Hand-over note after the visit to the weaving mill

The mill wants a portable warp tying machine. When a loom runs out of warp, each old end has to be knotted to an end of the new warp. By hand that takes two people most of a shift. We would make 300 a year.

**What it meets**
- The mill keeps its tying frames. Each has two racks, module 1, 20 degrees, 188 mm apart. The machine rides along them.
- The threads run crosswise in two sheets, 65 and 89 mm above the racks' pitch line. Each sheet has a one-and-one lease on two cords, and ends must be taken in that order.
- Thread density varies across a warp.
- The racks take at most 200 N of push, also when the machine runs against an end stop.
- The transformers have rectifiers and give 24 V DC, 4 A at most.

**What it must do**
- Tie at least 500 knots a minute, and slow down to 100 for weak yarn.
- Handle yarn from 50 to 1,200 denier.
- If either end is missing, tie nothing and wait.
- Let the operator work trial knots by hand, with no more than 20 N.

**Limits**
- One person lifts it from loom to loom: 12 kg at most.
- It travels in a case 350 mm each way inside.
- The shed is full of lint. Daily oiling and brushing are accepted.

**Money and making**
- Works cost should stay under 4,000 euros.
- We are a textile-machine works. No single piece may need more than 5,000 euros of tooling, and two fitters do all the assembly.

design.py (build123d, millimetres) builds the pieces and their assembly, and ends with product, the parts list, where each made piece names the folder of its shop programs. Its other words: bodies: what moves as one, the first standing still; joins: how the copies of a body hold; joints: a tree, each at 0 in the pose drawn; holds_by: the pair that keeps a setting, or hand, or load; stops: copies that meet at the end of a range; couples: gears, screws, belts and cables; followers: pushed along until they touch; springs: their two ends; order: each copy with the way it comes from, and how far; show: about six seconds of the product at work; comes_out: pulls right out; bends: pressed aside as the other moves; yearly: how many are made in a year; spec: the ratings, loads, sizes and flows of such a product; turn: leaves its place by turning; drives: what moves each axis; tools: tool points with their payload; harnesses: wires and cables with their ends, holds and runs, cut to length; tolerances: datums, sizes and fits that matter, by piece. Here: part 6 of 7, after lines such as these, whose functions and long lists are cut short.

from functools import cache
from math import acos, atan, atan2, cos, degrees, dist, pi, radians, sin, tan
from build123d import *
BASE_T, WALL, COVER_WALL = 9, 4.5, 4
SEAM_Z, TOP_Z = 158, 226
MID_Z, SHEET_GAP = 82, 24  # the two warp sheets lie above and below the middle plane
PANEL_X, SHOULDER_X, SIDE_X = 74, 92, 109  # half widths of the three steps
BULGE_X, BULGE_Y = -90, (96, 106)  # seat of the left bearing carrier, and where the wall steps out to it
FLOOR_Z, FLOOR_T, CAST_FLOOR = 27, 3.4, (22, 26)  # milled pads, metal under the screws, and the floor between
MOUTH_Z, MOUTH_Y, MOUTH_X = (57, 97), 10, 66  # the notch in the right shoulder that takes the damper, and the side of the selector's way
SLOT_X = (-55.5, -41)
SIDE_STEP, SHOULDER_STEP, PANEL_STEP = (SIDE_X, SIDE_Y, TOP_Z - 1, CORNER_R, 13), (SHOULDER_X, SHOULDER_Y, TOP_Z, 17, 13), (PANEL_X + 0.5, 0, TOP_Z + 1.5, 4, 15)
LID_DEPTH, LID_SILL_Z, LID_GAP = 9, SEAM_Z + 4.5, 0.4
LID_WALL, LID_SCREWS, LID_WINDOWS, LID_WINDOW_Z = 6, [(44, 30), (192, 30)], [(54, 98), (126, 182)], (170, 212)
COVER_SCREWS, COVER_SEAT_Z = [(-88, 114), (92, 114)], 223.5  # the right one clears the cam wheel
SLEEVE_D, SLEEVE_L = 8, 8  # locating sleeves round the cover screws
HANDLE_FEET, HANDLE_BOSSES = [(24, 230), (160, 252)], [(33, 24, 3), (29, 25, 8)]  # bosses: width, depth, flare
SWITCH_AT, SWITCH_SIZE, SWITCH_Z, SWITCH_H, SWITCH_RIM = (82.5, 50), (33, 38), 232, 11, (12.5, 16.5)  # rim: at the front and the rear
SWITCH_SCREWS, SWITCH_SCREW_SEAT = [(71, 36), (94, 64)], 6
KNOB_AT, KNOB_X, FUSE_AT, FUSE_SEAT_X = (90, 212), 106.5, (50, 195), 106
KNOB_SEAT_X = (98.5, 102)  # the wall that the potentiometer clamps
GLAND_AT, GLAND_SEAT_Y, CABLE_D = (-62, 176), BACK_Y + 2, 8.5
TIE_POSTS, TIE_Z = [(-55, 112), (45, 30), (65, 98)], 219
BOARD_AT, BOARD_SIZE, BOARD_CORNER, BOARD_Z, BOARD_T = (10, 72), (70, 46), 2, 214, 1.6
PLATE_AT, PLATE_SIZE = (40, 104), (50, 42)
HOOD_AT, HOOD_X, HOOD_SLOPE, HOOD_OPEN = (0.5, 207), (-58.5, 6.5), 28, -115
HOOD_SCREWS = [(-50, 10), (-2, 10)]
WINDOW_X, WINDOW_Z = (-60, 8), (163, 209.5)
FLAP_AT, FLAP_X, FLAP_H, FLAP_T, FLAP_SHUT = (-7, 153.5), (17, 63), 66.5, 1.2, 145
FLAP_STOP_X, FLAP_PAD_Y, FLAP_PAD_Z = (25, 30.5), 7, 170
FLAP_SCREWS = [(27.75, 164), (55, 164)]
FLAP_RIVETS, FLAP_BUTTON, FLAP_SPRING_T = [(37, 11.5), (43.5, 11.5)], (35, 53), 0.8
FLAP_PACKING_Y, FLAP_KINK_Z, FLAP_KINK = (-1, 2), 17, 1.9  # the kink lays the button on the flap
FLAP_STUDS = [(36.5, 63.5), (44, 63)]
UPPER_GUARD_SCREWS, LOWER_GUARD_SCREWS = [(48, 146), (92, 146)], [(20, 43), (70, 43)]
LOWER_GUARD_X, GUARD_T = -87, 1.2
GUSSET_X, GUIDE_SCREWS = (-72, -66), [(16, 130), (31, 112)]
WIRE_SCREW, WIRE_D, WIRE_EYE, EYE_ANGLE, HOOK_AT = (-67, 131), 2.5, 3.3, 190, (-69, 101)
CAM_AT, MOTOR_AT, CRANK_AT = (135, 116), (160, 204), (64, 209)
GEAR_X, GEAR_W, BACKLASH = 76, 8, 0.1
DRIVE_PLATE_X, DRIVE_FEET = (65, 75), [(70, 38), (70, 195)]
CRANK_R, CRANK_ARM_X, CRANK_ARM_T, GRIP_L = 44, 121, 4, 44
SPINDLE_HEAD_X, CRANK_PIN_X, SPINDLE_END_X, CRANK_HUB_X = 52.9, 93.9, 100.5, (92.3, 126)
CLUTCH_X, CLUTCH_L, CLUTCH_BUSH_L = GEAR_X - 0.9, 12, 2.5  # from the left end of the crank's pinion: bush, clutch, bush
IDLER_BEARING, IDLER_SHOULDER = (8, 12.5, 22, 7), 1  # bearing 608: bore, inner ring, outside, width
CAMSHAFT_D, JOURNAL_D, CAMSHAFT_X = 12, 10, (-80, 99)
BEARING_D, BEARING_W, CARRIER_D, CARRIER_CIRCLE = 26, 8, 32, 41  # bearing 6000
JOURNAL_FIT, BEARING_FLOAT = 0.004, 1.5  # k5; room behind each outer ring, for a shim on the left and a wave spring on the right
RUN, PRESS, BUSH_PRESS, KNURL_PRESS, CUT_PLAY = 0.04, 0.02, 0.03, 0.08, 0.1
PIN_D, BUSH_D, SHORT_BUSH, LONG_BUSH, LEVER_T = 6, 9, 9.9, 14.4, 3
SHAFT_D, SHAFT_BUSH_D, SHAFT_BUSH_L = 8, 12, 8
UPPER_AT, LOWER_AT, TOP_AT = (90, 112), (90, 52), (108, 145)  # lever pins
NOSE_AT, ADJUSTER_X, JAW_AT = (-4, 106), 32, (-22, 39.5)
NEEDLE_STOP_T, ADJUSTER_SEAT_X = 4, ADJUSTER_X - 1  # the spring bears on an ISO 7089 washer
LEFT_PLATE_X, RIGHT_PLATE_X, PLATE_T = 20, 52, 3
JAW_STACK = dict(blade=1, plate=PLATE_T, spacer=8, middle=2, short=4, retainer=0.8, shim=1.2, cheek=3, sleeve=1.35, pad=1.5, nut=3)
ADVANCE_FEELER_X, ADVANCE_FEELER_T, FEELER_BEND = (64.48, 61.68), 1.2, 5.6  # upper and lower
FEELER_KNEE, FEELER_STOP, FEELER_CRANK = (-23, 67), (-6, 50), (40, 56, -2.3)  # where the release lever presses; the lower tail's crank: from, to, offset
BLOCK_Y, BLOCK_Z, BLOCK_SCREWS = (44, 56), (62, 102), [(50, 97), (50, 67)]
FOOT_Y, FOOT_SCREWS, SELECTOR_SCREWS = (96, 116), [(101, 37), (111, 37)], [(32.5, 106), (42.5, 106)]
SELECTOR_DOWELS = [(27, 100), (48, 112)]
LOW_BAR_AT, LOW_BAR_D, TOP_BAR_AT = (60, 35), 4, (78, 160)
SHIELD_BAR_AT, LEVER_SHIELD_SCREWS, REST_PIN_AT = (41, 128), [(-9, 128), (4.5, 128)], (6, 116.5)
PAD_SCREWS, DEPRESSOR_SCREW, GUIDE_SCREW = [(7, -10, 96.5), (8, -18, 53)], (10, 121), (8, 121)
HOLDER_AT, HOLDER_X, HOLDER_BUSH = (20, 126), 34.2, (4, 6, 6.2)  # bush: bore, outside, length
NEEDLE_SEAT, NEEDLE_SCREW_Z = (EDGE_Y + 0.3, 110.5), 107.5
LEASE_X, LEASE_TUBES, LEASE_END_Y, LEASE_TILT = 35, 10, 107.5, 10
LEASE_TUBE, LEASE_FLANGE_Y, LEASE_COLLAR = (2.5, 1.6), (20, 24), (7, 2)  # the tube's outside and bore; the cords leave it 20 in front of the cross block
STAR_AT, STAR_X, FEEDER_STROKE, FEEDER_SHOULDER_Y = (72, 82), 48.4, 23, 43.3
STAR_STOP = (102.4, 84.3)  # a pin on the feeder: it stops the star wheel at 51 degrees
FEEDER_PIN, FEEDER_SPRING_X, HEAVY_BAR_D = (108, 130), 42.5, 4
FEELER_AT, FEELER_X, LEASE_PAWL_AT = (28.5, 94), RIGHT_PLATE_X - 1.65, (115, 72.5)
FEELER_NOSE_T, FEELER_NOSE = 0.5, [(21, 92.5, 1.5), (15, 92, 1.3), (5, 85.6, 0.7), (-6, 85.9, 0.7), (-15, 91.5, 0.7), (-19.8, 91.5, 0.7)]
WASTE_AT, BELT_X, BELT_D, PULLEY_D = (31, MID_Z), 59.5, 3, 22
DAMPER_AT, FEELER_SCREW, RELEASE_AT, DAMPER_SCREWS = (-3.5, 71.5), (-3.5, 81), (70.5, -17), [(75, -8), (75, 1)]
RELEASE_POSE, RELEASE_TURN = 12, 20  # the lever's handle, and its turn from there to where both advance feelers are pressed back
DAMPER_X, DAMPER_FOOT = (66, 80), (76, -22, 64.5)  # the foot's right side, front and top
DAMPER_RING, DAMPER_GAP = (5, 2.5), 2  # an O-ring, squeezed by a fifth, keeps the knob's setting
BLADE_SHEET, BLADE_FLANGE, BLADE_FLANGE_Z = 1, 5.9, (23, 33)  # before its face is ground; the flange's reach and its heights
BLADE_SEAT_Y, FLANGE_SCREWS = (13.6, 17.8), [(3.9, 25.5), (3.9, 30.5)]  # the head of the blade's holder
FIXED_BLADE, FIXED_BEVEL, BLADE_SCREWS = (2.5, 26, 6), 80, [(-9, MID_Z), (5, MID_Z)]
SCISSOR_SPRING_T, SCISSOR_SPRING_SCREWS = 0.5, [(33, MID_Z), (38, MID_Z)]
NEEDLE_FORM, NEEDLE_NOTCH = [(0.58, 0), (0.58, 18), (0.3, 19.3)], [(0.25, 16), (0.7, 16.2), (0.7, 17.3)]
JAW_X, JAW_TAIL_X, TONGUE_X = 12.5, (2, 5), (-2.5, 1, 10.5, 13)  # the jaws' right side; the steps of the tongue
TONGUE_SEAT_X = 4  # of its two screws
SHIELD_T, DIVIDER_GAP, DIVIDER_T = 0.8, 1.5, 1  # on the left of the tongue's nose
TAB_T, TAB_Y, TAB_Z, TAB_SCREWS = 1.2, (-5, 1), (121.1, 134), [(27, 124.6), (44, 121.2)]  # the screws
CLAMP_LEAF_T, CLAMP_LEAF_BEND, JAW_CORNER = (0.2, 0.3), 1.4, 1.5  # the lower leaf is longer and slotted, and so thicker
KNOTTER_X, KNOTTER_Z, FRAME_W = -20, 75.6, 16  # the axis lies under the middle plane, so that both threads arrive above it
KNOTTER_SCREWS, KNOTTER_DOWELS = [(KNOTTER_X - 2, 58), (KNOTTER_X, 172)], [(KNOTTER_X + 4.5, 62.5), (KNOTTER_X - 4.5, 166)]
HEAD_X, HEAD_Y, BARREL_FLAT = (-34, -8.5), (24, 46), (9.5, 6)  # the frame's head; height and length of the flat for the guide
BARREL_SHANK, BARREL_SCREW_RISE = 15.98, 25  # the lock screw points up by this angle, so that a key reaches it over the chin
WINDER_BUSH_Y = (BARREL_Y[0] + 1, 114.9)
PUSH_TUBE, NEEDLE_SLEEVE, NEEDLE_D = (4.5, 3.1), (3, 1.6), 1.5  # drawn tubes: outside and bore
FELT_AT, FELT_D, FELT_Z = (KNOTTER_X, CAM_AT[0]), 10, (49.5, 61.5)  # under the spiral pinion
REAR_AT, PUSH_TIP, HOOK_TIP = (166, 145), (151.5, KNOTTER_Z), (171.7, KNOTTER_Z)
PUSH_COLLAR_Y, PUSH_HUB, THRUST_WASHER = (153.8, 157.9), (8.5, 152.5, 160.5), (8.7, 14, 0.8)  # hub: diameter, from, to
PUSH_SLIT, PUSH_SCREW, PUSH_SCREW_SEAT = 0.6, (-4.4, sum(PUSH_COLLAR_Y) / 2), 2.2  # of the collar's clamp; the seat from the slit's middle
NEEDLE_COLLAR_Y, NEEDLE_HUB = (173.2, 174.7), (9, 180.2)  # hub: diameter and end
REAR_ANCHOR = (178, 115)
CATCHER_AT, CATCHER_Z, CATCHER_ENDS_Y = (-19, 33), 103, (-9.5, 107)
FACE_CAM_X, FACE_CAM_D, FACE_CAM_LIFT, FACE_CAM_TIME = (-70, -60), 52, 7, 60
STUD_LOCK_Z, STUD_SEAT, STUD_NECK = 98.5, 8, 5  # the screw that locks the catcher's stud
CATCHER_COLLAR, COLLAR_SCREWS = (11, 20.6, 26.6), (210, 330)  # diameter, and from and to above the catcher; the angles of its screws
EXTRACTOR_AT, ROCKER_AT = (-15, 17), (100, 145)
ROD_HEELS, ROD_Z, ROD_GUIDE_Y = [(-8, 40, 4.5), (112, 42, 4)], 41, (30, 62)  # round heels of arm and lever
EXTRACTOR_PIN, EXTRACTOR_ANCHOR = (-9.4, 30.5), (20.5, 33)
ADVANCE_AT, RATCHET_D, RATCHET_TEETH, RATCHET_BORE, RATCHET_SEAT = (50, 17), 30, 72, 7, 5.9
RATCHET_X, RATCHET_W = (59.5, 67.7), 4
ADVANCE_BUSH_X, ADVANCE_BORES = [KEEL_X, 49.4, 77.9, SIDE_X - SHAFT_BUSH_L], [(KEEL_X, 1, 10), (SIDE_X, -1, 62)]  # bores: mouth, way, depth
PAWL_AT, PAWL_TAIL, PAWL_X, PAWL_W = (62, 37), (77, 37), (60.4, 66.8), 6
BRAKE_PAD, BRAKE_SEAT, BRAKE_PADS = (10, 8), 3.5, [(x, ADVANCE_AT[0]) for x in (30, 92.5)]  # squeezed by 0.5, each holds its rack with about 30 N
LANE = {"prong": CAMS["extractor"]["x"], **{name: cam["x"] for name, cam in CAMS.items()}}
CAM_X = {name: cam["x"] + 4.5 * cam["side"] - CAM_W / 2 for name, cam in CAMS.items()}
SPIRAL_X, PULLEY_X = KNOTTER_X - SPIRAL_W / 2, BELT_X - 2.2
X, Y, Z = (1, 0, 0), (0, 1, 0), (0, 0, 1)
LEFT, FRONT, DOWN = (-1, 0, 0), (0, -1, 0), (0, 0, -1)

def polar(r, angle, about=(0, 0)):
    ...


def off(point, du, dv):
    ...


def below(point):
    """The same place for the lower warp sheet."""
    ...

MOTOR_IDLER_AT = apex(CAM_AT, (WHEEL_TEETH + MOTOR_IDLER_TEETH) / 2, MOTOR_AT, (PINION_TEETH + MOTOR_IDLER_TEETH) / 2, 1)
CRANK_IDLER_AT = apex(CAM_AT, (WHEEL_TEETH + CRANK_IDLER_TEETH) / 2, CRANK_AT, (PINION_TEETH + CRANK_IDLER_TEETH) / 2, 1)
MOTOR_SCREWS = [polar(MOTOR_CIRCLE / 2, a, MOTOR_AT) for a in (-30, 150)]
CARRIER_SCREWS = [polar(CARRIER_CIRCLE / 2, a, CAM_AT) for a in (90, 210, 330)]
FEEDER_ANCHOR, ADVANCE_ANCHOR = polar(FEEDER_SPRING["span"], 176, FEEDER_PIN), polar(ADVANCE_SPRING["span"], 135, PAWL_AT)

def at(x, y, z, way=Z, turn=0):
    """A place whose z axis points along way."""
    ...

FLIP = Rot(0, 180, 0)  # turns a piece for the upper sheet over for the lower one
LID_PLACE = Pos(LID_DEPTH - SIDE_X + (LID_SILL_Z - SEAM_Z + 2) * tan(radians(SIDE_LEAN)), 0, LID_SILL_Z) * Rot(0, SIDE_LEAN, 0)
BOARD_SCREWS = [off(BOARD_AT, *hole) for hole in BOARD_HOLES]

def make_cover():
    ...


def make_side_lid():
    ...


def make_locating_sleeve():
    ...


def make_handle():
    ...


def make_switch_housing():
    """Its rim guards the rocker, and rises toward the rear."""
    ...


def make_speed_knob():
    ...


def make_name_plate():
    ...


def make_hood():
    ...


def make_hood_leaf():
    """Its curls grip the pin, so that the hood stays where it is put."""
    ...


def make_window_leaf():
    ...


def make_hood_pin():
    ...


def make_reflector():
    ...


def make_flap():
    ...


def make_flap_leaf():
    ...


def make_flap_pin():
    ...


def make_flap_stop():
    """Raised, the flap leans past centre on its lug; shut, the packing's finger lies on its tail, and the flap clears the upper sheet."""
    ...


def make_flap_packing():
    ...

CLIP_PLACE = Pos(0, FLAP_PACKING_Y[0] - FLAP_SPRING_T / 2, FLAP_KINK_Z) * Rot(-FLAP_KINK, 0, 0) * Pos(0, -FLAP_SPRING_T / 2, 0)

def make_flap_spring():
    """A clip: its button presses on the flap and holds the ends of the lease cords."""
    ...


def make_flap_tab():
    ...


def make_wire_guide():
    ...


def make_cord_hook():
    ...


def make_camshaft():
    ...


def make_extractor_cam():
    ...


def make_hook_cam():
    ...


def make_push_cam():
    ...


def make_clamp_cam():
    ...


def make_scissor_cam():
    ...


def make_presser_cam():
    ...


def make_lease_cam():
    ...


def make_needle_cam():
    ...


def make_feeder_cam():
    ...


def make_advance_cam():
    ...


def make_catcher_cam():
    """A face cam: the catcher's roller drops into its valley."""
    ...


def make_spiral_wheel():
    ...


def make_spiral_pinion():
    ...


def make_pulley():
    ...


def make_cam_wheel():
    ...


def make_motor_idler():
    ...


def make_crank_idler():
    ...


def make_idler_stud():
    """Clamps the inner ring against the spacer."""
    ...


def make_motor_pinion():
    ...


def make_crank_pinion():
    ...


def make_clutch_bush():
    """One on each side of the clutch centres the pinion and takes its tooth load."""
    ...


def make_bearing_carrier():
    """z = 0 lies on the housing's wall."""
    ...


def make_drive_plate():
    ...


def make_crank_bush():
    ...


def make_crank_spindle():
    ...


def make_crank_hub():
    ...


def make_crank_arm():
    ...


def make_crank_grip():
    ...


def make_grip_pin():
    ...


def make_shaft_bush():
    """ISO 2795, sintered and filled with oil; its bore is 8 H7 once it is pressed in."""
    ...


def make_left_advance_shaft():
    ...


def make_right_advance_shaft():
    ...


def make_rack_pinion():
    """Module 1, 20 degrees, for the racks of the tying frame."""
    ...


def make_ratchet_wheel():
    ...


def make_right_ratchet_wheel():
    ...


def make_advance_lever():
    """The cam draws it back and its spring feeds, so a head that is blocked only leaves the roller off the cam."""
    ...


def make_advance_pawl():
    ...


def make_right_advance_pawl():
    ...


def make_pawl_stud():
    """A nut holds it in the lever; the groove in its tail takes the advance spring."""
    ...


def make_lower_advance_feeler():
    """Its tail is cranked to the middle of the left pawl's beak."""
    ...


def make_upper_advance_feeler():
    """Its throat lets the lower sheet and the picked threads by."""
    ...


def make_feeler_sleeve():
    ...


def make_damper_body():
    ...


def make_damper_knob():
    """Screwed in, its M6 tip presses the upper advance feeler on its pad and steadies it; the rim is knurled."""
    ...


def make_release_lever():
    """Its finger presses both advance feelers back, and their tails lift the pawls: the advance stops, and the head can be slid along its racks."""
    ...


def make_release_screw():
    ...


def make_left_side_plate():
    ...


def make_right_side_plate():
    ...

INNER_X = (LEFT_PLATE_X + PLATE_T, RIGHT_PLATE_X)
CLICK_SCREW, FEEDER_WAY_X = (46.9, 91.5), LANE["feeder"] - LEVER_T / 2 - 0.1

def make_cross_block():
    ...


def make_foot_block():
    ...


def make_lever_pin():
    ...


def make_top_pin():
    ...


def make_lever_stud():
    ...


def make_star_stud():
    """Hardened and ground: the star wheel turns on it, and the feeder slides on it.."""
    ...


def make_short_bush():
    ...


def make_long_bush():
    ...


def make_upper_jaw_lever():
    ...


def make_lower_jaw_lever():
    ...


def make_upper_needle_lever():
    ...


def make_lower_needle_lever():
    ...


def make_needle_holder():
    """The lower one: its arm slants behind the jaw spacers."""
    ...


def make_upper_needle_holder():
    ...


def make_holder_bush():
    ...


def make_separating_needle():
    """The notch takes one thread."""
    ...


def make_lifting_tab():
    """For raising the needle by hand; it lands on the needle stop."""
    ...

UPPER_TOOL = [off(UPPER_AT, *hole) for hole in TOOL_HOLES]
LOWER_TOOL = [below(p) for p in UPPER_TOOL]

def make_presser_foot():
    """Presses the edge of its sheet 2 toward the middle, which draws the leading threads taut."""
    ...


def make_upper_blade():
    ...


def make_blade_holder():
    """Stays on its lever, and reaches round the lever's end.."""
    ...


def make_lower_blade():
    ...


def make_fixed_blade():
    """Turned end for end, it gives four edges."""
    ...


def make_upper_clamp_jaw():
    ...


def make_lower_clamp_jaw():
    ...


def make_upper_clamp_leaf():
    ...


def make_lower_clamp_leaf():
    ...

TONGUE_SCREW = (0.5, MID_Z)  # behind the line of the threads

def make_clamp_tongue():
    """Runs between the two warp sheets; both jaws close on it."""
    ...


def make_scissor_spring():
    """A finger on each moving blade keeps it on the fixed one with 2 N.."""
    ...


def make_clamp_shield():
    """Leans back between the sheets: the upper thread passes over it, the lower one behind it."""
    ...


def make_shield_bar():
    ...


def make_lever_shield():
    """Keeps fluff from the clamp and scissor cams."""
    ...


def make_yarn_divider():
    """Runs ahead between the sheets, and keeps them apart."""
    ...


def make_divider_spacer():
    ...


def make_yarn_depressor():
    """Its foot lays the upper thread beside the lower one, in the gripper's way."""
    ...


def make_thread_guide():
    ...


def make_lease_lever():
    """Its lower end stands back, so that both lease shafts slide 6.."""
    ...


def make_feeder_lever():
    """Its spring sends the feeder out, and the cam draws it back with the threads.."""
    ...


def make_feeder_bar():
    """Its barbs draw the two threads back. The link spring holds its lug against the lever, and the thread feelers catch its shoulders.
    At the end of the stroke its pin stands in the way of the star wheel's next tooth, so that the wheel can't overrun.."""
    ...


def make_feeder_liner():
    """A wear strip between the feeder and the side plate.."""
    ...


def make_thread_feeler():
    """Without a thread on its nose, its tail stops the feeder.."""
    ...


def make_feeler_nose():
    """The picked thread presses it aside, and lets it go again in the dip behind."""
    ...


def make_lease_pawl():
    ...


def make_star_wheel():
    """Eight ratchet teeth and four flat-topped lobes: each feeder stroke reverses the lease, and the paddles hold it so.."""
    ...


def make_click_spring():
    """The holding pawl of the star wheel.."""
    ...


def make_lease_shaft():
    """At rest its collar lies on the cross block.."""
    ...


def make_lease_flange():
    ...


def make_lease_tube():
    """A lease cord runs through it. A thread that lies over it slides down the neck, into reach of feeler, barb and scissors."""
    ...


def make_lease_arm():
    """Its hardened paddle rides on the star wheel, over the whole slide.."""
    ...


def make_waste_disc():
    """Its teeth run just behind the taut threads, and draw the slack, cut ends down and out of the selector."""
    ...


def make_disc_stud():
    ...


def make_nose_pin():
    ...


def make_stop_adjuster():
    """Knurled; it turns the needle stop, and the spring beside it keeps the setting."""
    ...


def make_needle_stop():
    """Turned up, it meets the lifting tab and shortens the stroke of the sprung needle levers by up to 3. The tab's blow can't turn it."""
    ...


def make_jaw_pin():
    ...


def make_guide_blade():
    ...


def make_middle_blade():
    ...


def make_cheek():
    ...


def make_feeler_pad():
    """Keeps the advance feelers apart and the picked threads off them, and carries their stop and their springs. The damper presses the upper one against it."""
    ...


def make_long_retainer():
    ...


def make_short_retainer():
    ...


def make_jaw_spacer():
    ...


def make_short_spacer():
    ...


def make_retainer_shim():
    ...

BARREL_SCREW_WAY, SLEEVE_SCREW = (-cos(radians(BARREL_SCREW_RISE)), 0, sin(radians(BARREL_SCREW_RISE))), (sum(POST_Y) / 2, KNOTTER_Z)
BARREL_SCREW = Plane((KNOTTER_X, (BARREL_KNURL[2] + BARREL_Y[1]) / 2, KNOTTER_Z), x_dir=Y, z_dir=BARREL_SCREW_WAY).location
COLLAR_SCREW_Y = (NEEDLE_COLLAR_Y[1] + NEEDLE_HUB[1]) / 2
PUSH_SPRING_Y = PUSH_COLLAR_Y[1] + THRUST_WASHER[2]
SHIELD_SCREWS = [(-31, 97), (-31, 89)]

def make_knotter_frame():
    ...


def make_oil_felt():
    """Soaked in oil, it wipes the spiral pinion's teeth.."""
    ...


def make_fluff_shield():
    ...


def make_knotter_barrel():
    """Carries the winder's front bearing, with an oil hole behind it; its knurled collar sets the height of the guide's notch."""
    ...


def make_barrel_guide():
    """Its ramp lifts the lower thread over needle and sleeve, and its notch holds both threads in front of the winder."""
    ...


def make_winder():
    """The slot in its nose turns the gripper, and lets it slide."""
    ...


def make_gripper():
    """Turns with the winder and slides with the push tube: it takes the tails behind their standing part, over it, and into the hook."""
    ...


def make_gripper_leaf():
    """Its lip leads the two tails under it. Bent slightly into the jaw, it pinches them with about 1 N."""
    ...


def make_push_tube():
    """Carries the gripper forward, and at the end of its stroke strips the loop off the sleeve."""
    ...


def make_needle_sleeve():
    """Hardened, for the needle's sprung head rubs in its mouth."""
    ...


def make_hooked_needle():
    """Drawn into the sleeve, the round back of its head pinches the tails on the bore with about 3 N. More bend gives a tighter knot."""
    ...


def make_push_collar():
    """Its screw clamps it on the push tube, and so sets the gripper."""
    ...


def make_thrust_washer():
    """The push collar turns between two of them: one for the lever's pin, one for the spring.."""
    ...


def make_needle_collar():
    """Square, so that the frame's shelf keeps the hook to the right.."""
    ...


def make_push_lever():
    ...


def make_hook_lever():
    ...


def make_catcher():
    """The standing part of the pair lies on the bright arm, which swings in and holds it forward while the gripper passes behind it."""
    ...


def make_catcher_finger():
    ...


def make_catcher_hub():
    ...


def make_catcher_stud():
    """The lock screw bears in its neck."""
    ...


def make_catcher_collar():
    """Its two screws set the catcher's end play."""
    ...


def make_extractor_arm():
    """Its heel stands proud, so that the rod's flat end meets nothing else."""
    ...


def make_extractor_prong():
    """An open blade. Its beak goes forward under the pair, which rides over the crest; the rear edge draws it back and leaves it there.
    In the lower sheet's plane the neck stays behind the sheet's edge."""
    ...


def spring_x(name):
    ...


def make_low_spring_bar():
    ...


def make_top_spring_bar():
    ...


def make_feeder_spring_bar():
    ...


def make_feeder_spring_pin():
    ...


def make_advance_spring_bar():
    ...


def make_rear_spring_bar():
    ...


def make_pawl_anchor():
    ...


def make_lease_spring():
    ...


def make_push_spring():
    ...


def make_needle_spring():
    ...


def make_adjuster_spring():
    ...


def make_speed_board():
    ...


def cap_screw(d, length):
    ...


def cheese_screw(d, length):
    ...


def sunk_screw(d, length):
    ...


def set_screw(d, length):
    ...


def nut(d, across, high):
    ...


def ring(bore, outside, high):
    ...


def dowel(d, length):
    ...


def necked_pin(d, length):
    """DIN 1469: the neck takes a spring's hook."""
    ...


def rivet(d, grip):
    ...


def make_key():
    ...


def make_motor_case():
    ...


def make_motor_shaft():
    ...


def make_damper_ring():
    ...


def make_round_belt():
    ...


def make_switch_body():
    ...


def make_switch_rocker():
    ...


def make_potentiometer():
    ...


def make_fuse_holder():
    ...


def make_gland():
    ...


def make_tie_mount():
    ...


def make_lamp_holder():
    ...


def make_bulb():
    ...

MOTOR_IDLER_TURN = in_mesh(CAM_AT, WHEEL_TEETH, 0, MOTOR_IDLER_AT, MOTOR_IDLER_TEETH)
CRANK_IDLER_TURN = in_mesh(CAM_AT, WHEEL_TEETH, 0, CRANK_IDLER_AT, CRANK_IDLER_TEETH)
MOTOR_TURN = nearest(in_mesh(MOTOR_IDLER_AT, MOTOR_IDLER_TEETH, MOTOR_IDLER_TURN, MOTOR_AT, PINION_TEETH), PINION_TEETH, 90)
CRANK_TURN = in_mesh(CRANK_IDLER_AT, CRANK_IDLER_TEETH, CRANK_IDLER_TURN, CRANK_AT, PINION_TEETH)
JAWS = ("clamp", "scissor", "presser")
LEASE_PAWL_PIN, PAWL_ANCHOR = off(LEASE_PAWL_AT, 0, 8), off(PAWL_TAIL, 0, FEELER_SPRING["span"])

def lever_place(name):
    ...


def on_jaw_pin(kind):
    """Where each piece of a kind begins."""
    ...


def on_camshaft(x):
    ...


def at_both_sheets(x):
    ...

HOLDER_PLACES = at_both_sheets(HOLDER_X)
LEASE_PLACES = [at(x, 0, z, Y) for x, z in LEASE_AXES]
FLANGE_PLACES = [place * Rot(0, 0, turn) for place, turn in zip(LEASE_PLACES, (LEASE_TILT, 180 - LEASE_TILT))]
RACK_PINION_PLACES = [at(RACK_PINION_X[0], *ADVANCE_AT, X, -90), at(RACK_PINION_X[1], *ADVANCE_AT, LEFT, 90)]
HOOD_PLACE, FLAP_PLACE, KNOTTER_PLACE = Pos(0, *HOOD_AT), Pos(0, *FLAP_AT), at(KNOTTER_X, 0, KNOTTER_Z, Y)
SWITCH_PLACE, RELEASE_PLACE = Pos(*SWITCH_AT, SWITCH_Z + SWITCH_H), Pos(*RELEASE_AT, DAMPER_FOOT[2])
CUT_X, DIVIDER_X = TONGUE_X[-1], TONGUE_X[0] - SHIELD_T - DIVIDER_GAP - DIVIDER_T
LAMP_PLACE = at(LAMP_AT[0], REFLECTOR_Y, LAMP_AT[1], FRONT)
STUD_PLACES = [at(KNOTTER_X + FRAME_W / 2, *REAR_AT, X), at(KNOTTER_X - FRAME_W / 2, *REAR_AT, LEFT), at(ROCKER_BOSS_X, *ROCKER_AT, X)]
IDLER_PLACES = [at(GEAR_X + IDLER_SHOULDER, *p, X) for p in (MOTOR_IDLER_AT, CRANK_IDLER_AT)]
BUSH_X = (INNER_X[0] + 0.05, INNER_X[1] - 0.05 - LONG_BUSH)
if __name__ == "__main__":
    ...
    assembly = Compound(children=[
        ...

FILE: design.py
        *[at(x - GUARD_T, *p, LEFT) * cheese_screw(3, 6)
          for x, places in ((-SIDE_X, UPPER_GUARD_SCREWS), (LOWER_GUARD_X, LOWER_GUARD_SCREWS), (GUSSET_X[0], GUIDE_SCREWS)) for p in places],  # Guard screw
        Pos(WIRE_SCREW[0] - WIRE_EYE, 0, 0) * make_wire_guide(),  # Wire guide-1
        at(WIRE_SCREW[0], -WIRE_D, WIRE_SCREW[1], FRONT) * ring(4.3, 9, 0.8),  # Guide washer-1
        at(WIRE_SCREW[0], -WIRE_D - 0.8, WIRE_SCREW[1], FRONT, -25) * cheese_screw(4, 10),  # Wire screw-1
        Pos(HOOK_AT[0], 0, HOOK_AT[1]) * make_cord_hook(),  # Cord hook-1

        Pos() * make_cover(),  # Cover-1
        *[Pos(*p, SEAM_Z - SLEEVE_L / 2) * make_locating_sleeve() for p in COVER_SCREWS + DRIVE_FEET],  # Locating sleeve
        *[Pos(*p, COVER_SEAT_Z) * cap_screw(5, 80) for p in COVER_SCREWS],  # Cover screw
        Pos() * make_handle(),  # Handle-1
        *[at(0, y, z - 10, DOWN) * cap_screw(6, 20) for y, z in HANDLE_FEET],  # Handle screw
        Pos(*PLATE_AT, PANEL_STEP[2]) * make_name_plate(),  # Name plate-1
        LID_PLACE * make_side_lid(),  # Side lid-1
        *[LID_PLACE * at(-LID_DEPTH, *p, LEFT) * sunk_screw(4, 16) for p in LID_SCREWS],  # Lid screw
        Pos(0, 0, SWITCH_Z) * make_switch_housing(),  # Switch housing-1
        *[Pos(*p, SWITCH_Z + SWITCH_SCREW_SEAT) * cheese_screw(3, 12) for p in SWITCH_SCREWS],  # Switch screw
        SWITCH_PLACE * make_switch_body(),  # Switch body-1
        SWITCH_PLACE * make_switch_rocker(),  # Switch rocker-1
        at(KNOB_SEAT_X[0], *KNOB_AT, X) * make_potentiometer(),  # Potentiometer-1
        at(KNOB_SEAT_X[0] - 3.95, *KNOB_AT, X) * dowel(6, 17.9),  # Potentiometer shaft-1
        at(KNOB_SEAT_X[1], *KNOB_AT, X) * nut(7, 10, 2),  # Potentiometer nut-1
        at(KNOB_X, *KNOB_AT, X) * make_speed_knob(),  # Speed knob-1
        at(FUSE_SEAT_X, *FUSE_AT, X) * make_fuse_holder(),  # Fuse holder-1
        at(GLAND_AT[0], GLAND_SEAT_Y, GLAND_AT[1], Y) * make_gland(),  # Gland-1
        at(*BOARD_AT, BOARD_Z, DOWN) * make_speed_board(),  # Speed board-1
        *[at(*p, BOARD_Z - BOARD_T, DOWN) * cheese_screw(3, 6) for p in BOARD_SCREWS],  # Board screw
        *[Pos(*p, TIE_Z) * make_tie_mount() for p in TIE_POSTS],  # Tie mount
        *[at(*p, TIE_Z - 1.5, DOWN) * cheese_screw(3, 5) for p in TIE_POSTS],  # Mount screw
        HOOD_PLACE * make_hood(),  # Hood-1
        HOOD_PLACE * make_hood_leaf(),  # Hood leaf-1
        HOOD_PLACE * make_window_leaf(),  # Window leaf-1
        at(0, *HOOD_AT, X) * make_hood_pin(),  # Hood pin-1
        Pos() * make_reflector(),  # Reflector-1
        *[at(*p, WINDOW_Z[1] - 2, DOWN) * cheese_screw(3, 8) for p in HOOD_SCREWS],  # Hood screw
        LAMP_PLACE * make_lamp_holder(),  # Lamp holder-1
        *[LAMP_PLACE * Pos(u, 0, 2) * cheese_screw(3, 6) for u in (-8, 8)],  # Lamp screw
        *[LAMP_PLACE * at(u, 0, -1, DOWN) * nut(3, 5.5, 2.4) for u in (-8, 8)],  # Lamp nut
        LAMP_PLACE * at(0, 0, 10, X) * make_bulb(),  # Bulb-1
        FLAP_PLACE * make_flap(),  # Flap-1
        FLAP_PLACE * make_flap_leaf(),  # Flap leaf-1
        FLAP_PLACE * make_flap_stop(),  # Flap stop-1
        FLAP_PLACE * make_flap_packing(),  # Flap packing-1
        FLAP_PLACE * make_flap_spring(),  # Flap spring-1
        FLAP_PLACE * make_flap_tab(),  # Flap tab-1
        at(0, *FLAP_AT, X) * make_flap_pin(),  # Flap pin-1
        at(FLAP_X[0], *FLAP_AT, LEFT) * ring(4.3, 9, 0.5),  # Flap washer-1
        *[FLAP_PLACE * at(x, FLAP_PACKING_Y[0] - FLAP_SPRING_T, z, FRONT) * rivet(2, 5) for x, z in FLAP_RIVETS],  # Spring rivet
        *[FLAP_PLACE * at(x, 2, z, FRONT) * rivet(2, 3.2) for x, z in FLAP_STUDS],  # Tab rivet
        FLAP_PLACE * CLIP_PLACE * at(FLAP_BUTTON[0], 0, FLAP_BUTTON[1] - FLAP_KINK_Z, FRONT) * rivet(3, FLAP_SPRING_T),  # Button rivet-1
        *[at(x, FLAP_PAD_Y + FLAP_T, z, Y) * cheese_screw(3, 6) for x, z in FLAP_SCREWS],  # Hinge screw

        on_camshaft(0) * make_camshaft(),  # Camshaft-1
        on_camshaft(0) * make_key(),  # Key-1
        on_camshaft(FACE_CAM_X[0]) * make_catcher_cam(),  # Catcher cam-1
        on_camshaft(CAM_X["extractor"]) * make_extractor_cam(),  # Extractor cam-1
        on_camshaft(CAM_X["hook"]) * make_hook_cam(),  # Hook cam-1
        on_camshaft(KNOTTER_X) * make_spiral_wheel(),  # Spiral wheel-1
        on_camshaft(CAM_X["push"]) * make_push_cam(),  # Push cam-1
        on_camshaft(CAM_X["clamp"]) * make_clamp_cam(),  # Clamp cam-1
        on_camshaft(CAM_X["scissor"]) * make_scissor_cam(),  # Scissor cam-1
        on_camshaft(CAM_X["presser"]) * make_presser_cam(),  # Presser cam-1
        on_camshaft(CAM_X["lease"]) * make_lease_cam(),  # Lease cam-1
        on_camshaft(CAM_X["needle"]) * make_needle_cam(),  # Needle cam-1
        on_camshaft(CAM_X["feeder"]) * make_feeder_cam(),  # Feeder cam-1
        on_camshaft(PULLEY_X) * make_pulley(),  # Pulley-1
        on_camshaft(CAM_X["advance"]) * make_advance_cam(),  # Advance cam-1
        on_camshaft(GEAR_X) * make_cam_wheel(),  # Cam wheel-1
        on_camshaft(GEAR_X + GEAR_W) * nut(12, 18, 6),  # Camshaft nut-1
        *[on_camshaft(x) * ring(JOURNAL_D, 15.1, BEARING_W) for x in (CAMSHAFT_X[0], CAMSHAFT_X[1] - BEARING_W)],  # Bearing inner ring
        *[on_camshaft(x) * ring(15.2, BEARING_D, BEARING_W) for x in (CAMSHAFT_X[0], CAMSHAFT_X[1] - BEARING_W)],  # Bearing outer ring
        *[place * make_bearing_carrier() for place in (on_camshaft(BULGE_X), at(SIDE_X, *CAM_AT, LEFT, 180))],  # Bearing carrier
        on_camshaft(CAMSHAFT_X[0] - BEARING_FLOAT) * ring(18, 25, BEARING_FLOAT),  # Bearing shim-1
        on_camshaft(CAMSHAFT_X[1]) * ring(20, 25.5, BEARING_FLOAT),  # Bearing washer-1
        *[at(x, *p, way) * cap_screw(4, 12) for x, way in ((BULGE_X - 4, LEFT), (SIDE_X + 4, X)) for p in CARRIER_SCREWS],  # Carrier screw
        Pos() * make_drive_plate(),  # Drive plate-1
        *[Pos(*p, SEAM_Z + 10) * cap_screw(5, 25) for p in DRIVE_FEET],  # Drive plate screw
        at(DRIVE_PLATE_X[0], *MOTOR_AT, X) * make_motor_case(),  # Motor case-1
        at(DRIVE_PLATE_X[0], *MOTOR_AT, X, MOTOR_TURN) * make_motor_shaft(),  # Motor shaft-1
        *[at(DRIVE_PLATE_X[1], *p, X) * sunk_screw(4, 16) for p in MOTOR_SCREWS],  # Motor screw
        at(GEAR_X, *MOTOR_AT, X, MOTOR_TURN) * make_motor_pinion(),  # Motor pinion-1
        at(GEAR_X, *MOTOR_IDLER_AT, X, MOTOR_IDLER_TURN) * make_motor_idler(),  # Motor idler-1
        at(GEAR_X, *CRANK_IDLER_AT, X, CRANK_IDLER_TURN) * make_crank_idler(),  # Crank idler-1
        *[at(DRIVE_PLATE_X[1], *p, X) * make_idler_stud() for p in (MOTOR_IDLER_AT, CRANK_IDLER_AT)],  # Idler stud
        *[place * ring(*IDLER_BEARING[:2], IDLER_BEARING[3]) for place in IDLER_PLACES],  # Idler inner ring
        *[place * ring(IDLER_BEARING[1] + 0.1, *IDLER_BEARING[2:]) for place in IDLER_PLACES],  # Idler outer ring
        *[place * FLIP * ring(8, 12, 2) for place in IDLER_PLACES],  # Idler spacer
        at(DRIVE_PLATE_X[1], *CRANK_AT, LEFT) * make_crank_bush(),  # Crank bush-1
        at(0, *CRANK_AT, X) * make_crank_spindle(),  # Crank spindle-1
        at(GEAR_X, *CRANK_AT, X, CRANK_TURN) * make_crank_pinion(),  # Crank pinion-1
        at(CLUTCH_X + CLUTCH_BUSH_L, *CRANK_AT, X) * ring(SHAFT_D, 12, CLUTCH_L),  # Roller clutch-1
        *[at(x, *CRANK_AT, X) * make_clutch_bush() for x in (CLUTCH_X, CLUTCH_X + CLUTCH_BUSH_L + CLUTCH_L)],  # Clutch bush
        at(CRANK_PIN_X, *off(CRANK_AT, -6, 0), Y) * dowel(3, 12),  # Crank pin-1
        at(0, *CRANK_AT, X) * make_crank_hub(),  # Crank hub-1
        Pos(CRANK_ARM_X, *CRANK_AT) * make_crank_arm(),  # Crank arm-1
        at(CRANK_HUB_X[1], *CRANK_AT, X) * sunk_screw(4, 30),  # Crank screw-1
        at(CRANK_ARM_X + CRANK_ARM_T, *off(CRANK_AT, 0, -CRANK_R), X) * make_crank_grip(),  # Crank grip-1
        at(CRANK_ARM_X + CRANK_ARM_T, *off(CRANK_AT, 0, -CRANK_R), X) * make_grip_pin(),  # Grip pin-1

        *[at(x, *ADVANCE_AT, X) * make_shaft_bush() for x in (*ADVANCE_BUSH_X, RATCHET_X[1] + RATCHET_W / 2 + CUT_PLAY)],  # Shaft bush
        at(RATCHET_X[0] - RATCHET_W / 2 + RATCHET_SEAT, *ADVANCE_AT, LEFT, 90) * make_left_advance_shaft(),  # Left advance shaft-1
        at(RATCHET_X[1] + RATCHET_W / 2 - RATCHET_SEAT, *ADVANCE_AT, X, -90) * make_right_advance_shaft(),  # Right advance shaft-1
        at(RATCHET_X[0], *ADVANCE_AT, X) * make_ratchet_wheel(),  # Ratchet wheel-1
        at(RATCHET_X[1], *ADVANCE_AT, X) * make_right_ratchet_wheel(),  # Right ratchet wheel-1
        *[place * make_rack_pinion() for place in RACK_PINION_PLACES],  # Rack pinion
        *[place * at(7.5, 0, 8.5, X) * set_screw(4, 4) for place in RACK_PINION_PLACES],  # Pinion set screw
        at(GEAR_X, *MOTOR_AT, X, MOTOR_TURN) * at(6.5, 0, 11.5, X) * set_screw(4, 4),  # Pinion set screw-3
        lever_place("advance") * make_advance_lever(),  # Advance lever-1
        Pos(PAWL_X[0], *PAWL_AT) * make_advance_pawl(),  # Advance pawl-1

        Pos(PAWL_X[1], *PAWL_AT) * make_right_advance_pawl(),  # Right advance pawl-1
        at(LANE["advance"] - 1.5, *PAWL_AT, LEFT) * make_pawl_stud(),  # Pawl stud-1
        at(LANE["advance"] + 1.5, *PAWL_AT, X) * nut(5, 8, 2.5),  # Pawl nut-1
        at(0, *ADVANCE_ANCHOR, X) * make_advance_spring_bar(),  # Advance spring bar-1
        *[Pos(*p, BASE_T - BRAKE_SEAT) * dowel(*BRAKE_PAD) for p in BRAKE_PADS],  # Brake pad
        at(0, *PAWL_ANCHOR, X) * make_pawl_anchor(),  # Pawl anchor-1
        Pos(ADVANCE_FEELER_X[1], *JAW_AT) * make_lower_advance_feeler(),  # Lower advance feeler-1
        Pos(ADVANCE_FEELER_X[0], *JAW_AT) * make_upper_advance_feeler(),  # Upper advance feeler-1
        Pos() * make_damper_body(),  # Damper body-1
        at(0, *DAMPER_AT, X) * make_damper_knob(),  # Damper knob-1
        at(DAMPER_X[1] + DAMPER_GAP / 2, *DAMPER_AT, X) * make_damper_ring(),  # Damper ring-1
        RELEASE_PLACE * Pos(0, 0, 0.05) * Rot(0, 0, RELEASE_POSE) * make_release_lever(),  # Release lever-1
        RELEASE_PLACE * Pos(0, 0, 2.05) * ring(5.3, 10, 0.5),  # Release washer-1
        RELEASE_PLACE * Rot(0, 0, -40) * make_release_screw(),  # Release screw-1

        Pos(LEFT_PLATE_X, 0, 0) * make_left_side_plate(),  # Left side plate-1
        Pos(RIGHT_PLATE_X, 0, 0) * make_right_side_plate(),  # Right side plate-1
        Pos() * make_cross_block(),  # Cross block-1
        Pos() * make_foot_block(),  # Foot block-1
        *[at(RIGHT_PLATE_X + PLATE_T, *p, X) * sunk_screw(4, 10) for p in BLOCK_SCREWS + FOOT_SCREWS],  # Plate screw
        *[at(LEFT_PLATE_X, *p, LEFT) * sunk_screw(4, 10) for p in FOOT_SCREWS],  # Plate screw
        *[at(*p, FLOOR_Z - FLOOR_T, DOWN) * cap_screw(4, 12) for p in KNOTTER_SCREWS + SELECTOR_SCREWS],  # Floor screw
        *[at(*p, MOUTH_Z[0] - 5, DOWN) * cap_screw(4, 12) for p in DAMPER_SCREWS],  # Floor screw
        *[at(RIGHT_PLATE_X, *p, LEFT) * make_lever_pin() for p in (UPPER_AT, LOWER_AT)],  # Lever pin
        at(RIGHT_PLATE_X, *TOP_AT, LEFT) * make_top_pin(),  # Top pin-1
        *[at(RIGHT_PLATE_X + PLATE_T, *p, X) * nut(4, 7, 2) for p in (UPPER_AT, LOWER_AT, TOP_AT, STAR_AT)],  # Lock nut
        at(0, *LOW_BAR_AT, X) * make_low_spring_bar(),  # Low spring bar-1
        at(0, *TOP_BAR_AT, X) * make_top_spring_bar(),  # Top spring bar-1
        at(0, *FEEDER_ANCHOR, X) * make_feeder_spring_bar(),  # Feeder spring bar-1
        at(0, *FEEDER_PIN, X) * make_feeder_spring_pin(),  # Feeder spring pin-1
        *[at(x, *p, X) * make_short_bush() for p in (UPPER_AT, LOWER_AT) for x in (0.05, 10.05)],  # Short bush
        *[at(x, *p, X) * make_long_bush() for p in (UPPER_AT, LOWER_AT, TOP_AT) for x in BUSH_X],  # Long bush
        *[lever_place(name) * make_upper_jaw_lever() for name in JAWS],  # Upper jaw lever
        *[Pos(LANE[name], *LOWER_AT) * make_lower_jaw_lever() for name in JAWS],  # Lower jaw lever
        lever_place("needle") * make_upper_needle_lever(),  # Upper needle lever-1
        Pos(LANE["needle"], *LOWER_AT) * make_lower_needle_lever(),  # Lower needle lever-1
        Pos() * make_lifting_tab(),  # Lifting tab-1
        *[at(LANE["needle"] + LEVER_T / 2 + TAB_T, *p, X) * cheese_screw(3, 4) for p in TAB_SCREWS],  # Tab screw
        HOLDER_PLACES[0] * make_upper_needle_holder(),  # Upper needle holder-1
        HOLDER_PLACES[1] * make_needle_holder(),  # Needle holder-1
        *[at(HOLDER_X - LEVER_T / 2, *p, X) * make_holder_bush() for p in (HOLDER_AT, below(HOLDER_AT))],  # Holder bush
        *[place * at(0, *NEEDLE_SEAT, DOWN) * make_separating_needle() for place in HOLDER_PLACES],  # Separating needle
        *[place * at(0, NEEDLE_SEAT[0] - NEEDLE_FORM[0][0] - 3, NEEDLE_SCREW_Z, FRONT) * cheese_screw(2, 3) for place in HOLDER_PLACES],  # Needle screw
        *[Pos(LANE["presser"] + 2.1, 0, MID_Z) * turn * make_presser_foot() for turn in (Rot(), FLIP)],  # Presser foot
        Pos() * make_clamp_tongue(),  # Clamp tongue-1
        *[at(TONGUE_SEAT_X, *p, LEFT) * cap_screw(4, 25) for p in BLOCK_SCREWS],  # Tongue screw
        Pos(CUT_X, (BLADE_SCREWS[0][0] + BLADE_SCREWS[1][0]) / 2, MID_Z) * make_fixed_blade(),  # Fixed blade-1
        *[at(CUT_X, *p, X) * sunk_screw(2, 6) for p in BLADE_SCREWS],  # Blade screw
        Pos(CUT_X, 0, MID_Z) * make_upper_blade(),  # Upper blade-1
        Pos(CUT_X, 0, MID_Z) * make_lower_blade(),  # Lower blade-1
        Pos() * make_scissor_spring(),  # Scissor spring-1
        *[at(CUT_X + SCISSOR_SPRING_T, *p, X) * cheese_screw(2, 4) for p in SCISSOR_SPRING_SCREWS],  # Scissor spring screw
        *[Pos(CUT_X, 0, z) * make_blade_holder() for z in (MID_Z, MID_Z - sum(BLADE_FLANGE_Z))],  # Blade holder
        *[at(CUT_X + x, BLADE_SEAT_Y[0] - BLADE_SHEET, MID_Z + side * z, FRONT) * cap_screw(2, 5) for side in (1, -1) for x, z in FLANGE_SCREWS],  # Flange screw
        *[at(LANE["presser"] + 2.7, *p, X) * cheese_screw(3, 4) for p in UPPER_TOOL + LOWER_TOOL],  # Tool screw
        Pos() * make_upper_clamp_jaw(),  # Upper clamp jaw-1
        Pos() * make_lower_clamp_jaw(),  # Lower clamp jaw-1
        *[at(JAW_TAIL_X[0], *p, LEFT) * cheese_screw(3, 6) for p in UPPER_TOOL + LOWER_TOOL],  # Jaw screw
        Pos() * make_yarn_depressor(),  # Yarn depressor-1
        at(0, *DEPRESSOR_SCREW, LEFT) * cheese_screw(3, 6),  # Jaw screw-5
        *[at(LANE["scissor"] - 1.5 * LEVER_T, *p, LEFT) * cheese_screw(3, 6) for p in UPPER_TOOL + LOWER_TOOL],  # Jaw screw
        *[at(x, y - 6, z, FRONT) * set_screw(3, 10) for x, y, z in PAD_SCREWS],  # Pad screw
        Pos() * make_upper_clamp_leaf(),  # Upper clamp leaf-1
        Pos() * make_lower_clamp_leaf(),  # Lower clamp leaf-1
        at(*PAD_SCREWS[0], FRONT) * Pos(0, 0, CLAMP_LEAF_T[0]) * ring(3.2, 7, 0.5),  # Pad washer-1
        *[at(*p, FRONT) * Pos(0, 0, t + washer) * nut(3, 5.5, 2.4) for p, t, washer in zip(PAD_SCREWS, CLAMP_LEAF_T, (0.5, 0))],  # Small nut
        Pos() * make_thread_guide(),  # Thread guide-1
        at(LEFT_PLATE_X, *GUIDE_SCREW, LEFT) * cheese_screw(3, 8),  # Guide screw-1
        at(INNER_X[0] + 1, *GUIDE_SCREW, X) * nut(3, 5.5, 2.4),  # Small nut-3
        Pos() * make_shield_bar(),  # Shield bar-1
        Pos() * make_lever_shield(),  # Lever shield-1
        *[at(x, SHIELD_BAR_AT[0] - 5, z, FRONT, 35) * cheese_screw(3, 6) for x, z in LEVER_SHIELD_SCREWS],  # Shield screw
        Pos() * make_clamp_shield(),  # Clamp shield-1
        at(DIVIDER_X + DIVIDER_T, *TONGUE_SCREW, X) * make_divider_spacer(),  # Divider spacer-1
        Pos(DIVIDER_X, 0, 0) * make_yarn_divider(),  # Yarn divider-1
        at(DIVIDER_X, *TONGUE_SCREW, LEFT) * cheese_screw(3, 8),  # Guide screw-2
        at(INNER_X[0], *SHIELD_BAR_AT, X) * cheese_screw(3, 8),  # Guide screw-3
        at(ADVANCE_FEELER_X[0] + 20.8, *FEELER_SCREW, X) * set_screw(3, 20),  # Feeler screw-1
        at(DAMPER_X[1], *FEELER_SCREW, X) * nut(3, 5.5, 2.4),  # Small nut-4
        lever_place("lease") * make_lease_lever(),  # Lease lever-1
        lever_place("feeder") * make_feeder_lever(),  # Feeder lever-1
        Pos(LANE["feeder"], 0, MID_Z) * make_feeder_bar(),  # Feeder bar-1
        at(LANE["feeder"] + LEVER_T / 2, *STAR_STOP, LEFT) * dowel(3, 6),  # Star stop-1
        Pos() * make_feeder_liner(),  # Feeder liner-1
        *[Pos(FEELER_X, *p) * turn * make_thread_feeler() for p, turn in ((FEELER_AT, Rot()), (below(FEELER_AT), FLIP))],  # Thread feeler
        *[place * make_feeler_nose() for place in at_both_sheets(FEELER_X + (LEVER_T + FEELER_NOSE_T) / 2)],  # Feeler nose
        Pos(STAR_X - 1.5, *LEASE_PAWL_AT) * make_lease_pawl(),  # Lease pawl-1
        at(STAR_X, *STAR_AT, LEFT) * make_star_wheel(),  # Star wheel-1
        Pos() * make_click_spring(),  # Click spring-1
        at(CLICK_SCREW[0], BLOCK_Y[1] + 0.3, CLICK_SCREW[1], Y) * cheese_screw(2, 3),  # Click screw-1
        *[place * make_lease_shaft() for place in LEASE_PLACES],  # Lease shaft
        *[place * make_lease_arm() for place in LEASE_PLACES],  # Lease arm
        *[place * Pos(0, 0, BLOCK_Y[1]) * make_lease_spring() for place in LEASE_PLACES],  # Lease spring
        *[place * Pos(0, 0, LEASE_FLANGE_Y[0]) * make_lease_flange() for place in FLANGE_PLACES],  # Lease flange
        *[place * Pos(side * LEASE_TUBES / 2, 0, 0) * make_lease_tube() for place in FLANGE_PLACES for side in (-1, 1)],  # Lease tube
        at(RIGHT_PLATE_X + PLATE_T, *WASTE_AT, X) * make_waste_disc(),  # Waste disc-1
        at(RIGHT_PLATE_X + PLATE_T, *WASTE_AT, X) * make_disc_stud(),  # Disc stud-1
        Pos(BELT_X, 0, 0) * make_round_belt(),  # Round belt-1
        at(RIGHT_PLATE_X, *NOSE_AT, LEFT) * make_nose_pin(),  # Nose pin-1
        at(RIGHT_PLATE_X + PLATE_T, *NOSE_AT, X) * nut(4, 7, 2),  # Nose nut-1
        at(0, *NOSE_AT, X) * make_stop_adjuster(),  # Stop adjuster-1
        Pos(ADJUSTER_X, *NOSE_AT) * make_needle_stop(),  # Needle stop-1
        at(ADJUSTER_SEAT_X, *NOSE_AT, X) * ring(5.3, 10, ADJUSTER_X - ADJUSTER_SEAT_X),  # Adjuster washer-1
        at(INNER_X[0], *NOSE_AT, X) * make_adjuster_spring(),  # Adjuster spring-1
        at(0, *JAW_AT, X) * make_jaw_pin(),  # Jaw pin-1
        *[Pos(p) * make_guide_blade() for p in on_jaw_pin("blade")],  # Guide blade
        *[at(*p, X) * make_jaw_spacer() for p in on_jaw_pin("spacer")],  # Jaw spacer
        Pos(on_jaw_pin("middle")[0]) * make_middle_blade(),  # Middle blade-1
        at(*on_jaw_pin("short")[0], X) * make_short_spacer(),  # Short spacer-1
        Pos(on_jaw_pin("retainer")[0]) * make_long_retainer(),  # Long retainer-1
        Pos(on_jaw_pin("retainer")[1]) * make_short_retainer(),  # Short retainer-1
        *[at(*p, X) * make_retainer_shim() for p in on_jaw_pin("shim")],  # Retainer shim
        Pos(on_jaw_pin("cheek")[0]) * make_cheek(),  # Cheek-1
        *[at(*p, X) * make_feeler_sleeve() for p in on_jaw_pin("sleeve")],  # Feeler sleeve
        Pos(on_jaw_pin("pad")[0]) * make_feeler_pad(),  # Feeler pad-1
        at(sum(ADVANCE_FEELER_X) / 2 - 2, *FEELER_STOP, X) * dowel(2, 4),  # Feeler stop-1
        at(*on_jaw_pin("nut")[0], X) * nut(6, 10, JAW_STACK["nut"]),  # Jaw nut-1

        Pos() * make_knotter_frame(),  # Knotter frame-1
        *[Pos(*p, CAST_FLOOR[0]) * dowel(3, 10) for p in KNOTTER_DOWELS + SELECTOR_DOWELS],  # Floor dowel
        Pos(*FELT_AT, FELT_Z[0]) * make_oil_felt(),  # Oil felt-1
        Pos() * make_fluff_shield(),  # Fluff shield-1
        *[at(x, HEAD_Y[1] + 1, z, Y) * cheese_screw(3, 6) for x, z in SHIELD_SCREWS],  # Guard screw
        KNOTTER_PLACE * make_knotter_barrel(),  # Knotter barrel-1
        Pos(KNOTTER_X + BARREL_FLAT[0], 0, 0) * make_barrel_guide(),  # Barrel guide-1
        BARREL_SCREW * Pos(0, 0, BARREL_SHANK / 2 + 10) * cap_screw(4, 10),  # Barrel screw-1
        *[KNOTTER_PLACE * Pos(0, 0, y) * make_shaft_bush() for y in WINDER_BUSH_Y],  # Shaft bush
        KNOTTER_PLACE * make_winder(),  # Winder-1
        KNOTTER_PLACE * Pos(0, 0, CAM_AT[0]) * make_spiral_pinion(),  # Spiral pinion-1
        KNOTTER_PLACE * make_push_tube(),  # Push tube-1
        KNOTTER_PLACE * make_gripper(),  # Gripper-1
        KNOTTER_PLACE * make_gripper_leaf(),  # Gripper leaf-1
        KNOTTER_PLACE * make_needle_sleeve(),  # Needle sleeve-1
        KNOTTER_PLACE * make_hooked_needle(),  # Hooked needle-1
        KNOTTER_PLACE * make_push_collar(),  # Push collar-1
        KNOTTER_PLACE * at(PUSH_SCREW_SEAT, *PUSH_SCREW, X) * cap_screw(2, 6),  # Push collar screw-1
        *[KNOTTER_PLACE * Pos(0, 0, y - THRUST_WASHER[2]) * make_thrust_washer() for y in (PUSH_COLLAR_Y[0], PUSH_SPRING_Y)],  # Thrust washer
        KNOTTER_PLACE * Pos(0, 0, PUSH_SPRING_Y) * make_push_spring(),  # Push spring-1
        KNOTTER_PLACE * make_needle_collar(),  # Needle collar-1
        KNOTTER_PLACE * Pos(0, 0, NEEDLE_COLLAR_Y[1]) * make_needle_spring(),  # Needle spring-1
        *[at(KNOTTER_X + x, y, KNOTTER_Z, way) * set_screw(3, 4) for x, y, way in ((7.6, CAM_AT[0] - 8.5, X), (-5.5, SLEEVE_SCREW[0], LEFT))],  # Small set screw
        at(KNOTTER_X + NEEDLE_D / 2 + 3, COLLAR_SCREW_Y, KNOTTER_Z, X) * set_screw(3, 3),  # Needle set screw-1
        lever_place("push") * make_push_lever(),  # Push lever-1

        lever_place("hook") * make_hook_lever(),  # Hook lever-1
        at(KNOTTER_X + 4.5, *PUSH_TIP, X) * dowel(3, 10),  # Collar pin-1
        at(KNOTTER_X - 3.3, *HOOK_TIP, LEFT) * dowel(3, 10),  # Collar pin-2
        *[place * Pos(0, 0, 0.05) * make_short_bush() for place in STUD_PLACES],  # Short bush
        *[at(LANE["extractor"], y, ROD_Z, way) * make_short_bush() for y, way in zip(ROD_GUIDE_Y, (Y, FRONT))],  # Short bush
        *[place * make_lever_stud() for place in STUD_PLACES],  # Lever stud
        at(RIGHT_PLATE_X, *STAR_AT, LEFT) * make_star_stud(),  # Star stud-1
        at(0, *REAR_ANCHOR, X) * make_rear_spring_bar(),  # Rear spring bar-1
        at(spring_x("prong") - 33, *EXTRACTOR_ANCHOR, X) * necked_pin(3, 35),  # Long anchor-1
        Pos() * make_catcher(),  # Catcher-1
        Pos() * make_catcher_finger(),  # Catcher finger-1
        Pos(*CATCHER_AT, CATCHER_Z) * make_catcher_hub(),  # Catcher hub-1
        Pos(*CATCHER_AT, CATCHER_Z - 0.1) * make_catcher_stud(),  # Catcher stud-1
        Pos(*CATCHER_AT, CATCHER_Z) * make_catcher_collar(),  # Catcher collar-1
        *[at(*CATCHER_AT, CATCHER_Z + sum(CATCHER_COLLAR[1:]) / 2, (*polar(1, a), 0)) * Pos(0, 0, (PIN_D - RUN) / 2 + 6) * cheese_screw(3, 6) for a in COLLAR_SCREWS],  # Collar screw
        at(CATCHER_AT[0] - STUD_NECK / 2 - 20, CATCHER_AT[1], STUD_LOCK_Z, LEFT) * set_screw(4, 20),  # Stud lock screw-1
        at(HEAD_X[0], CATCHER_AT[1], STUD_LOCK_Z, LEFT) * nut(4, 7, 3.2),  # Stop nut-2
        Pos(LANE["extractor"], *EXTRACTOR_AT) * make_extractor_arm(),  # Extractor arm-1
        Pos() * make_extractor_prong(),  # Extractor prong-1
        at(SLOT_X[0] + 0.05, *EXTRACTOR_AT, X) * make_long_bush(),  # Long bush-7
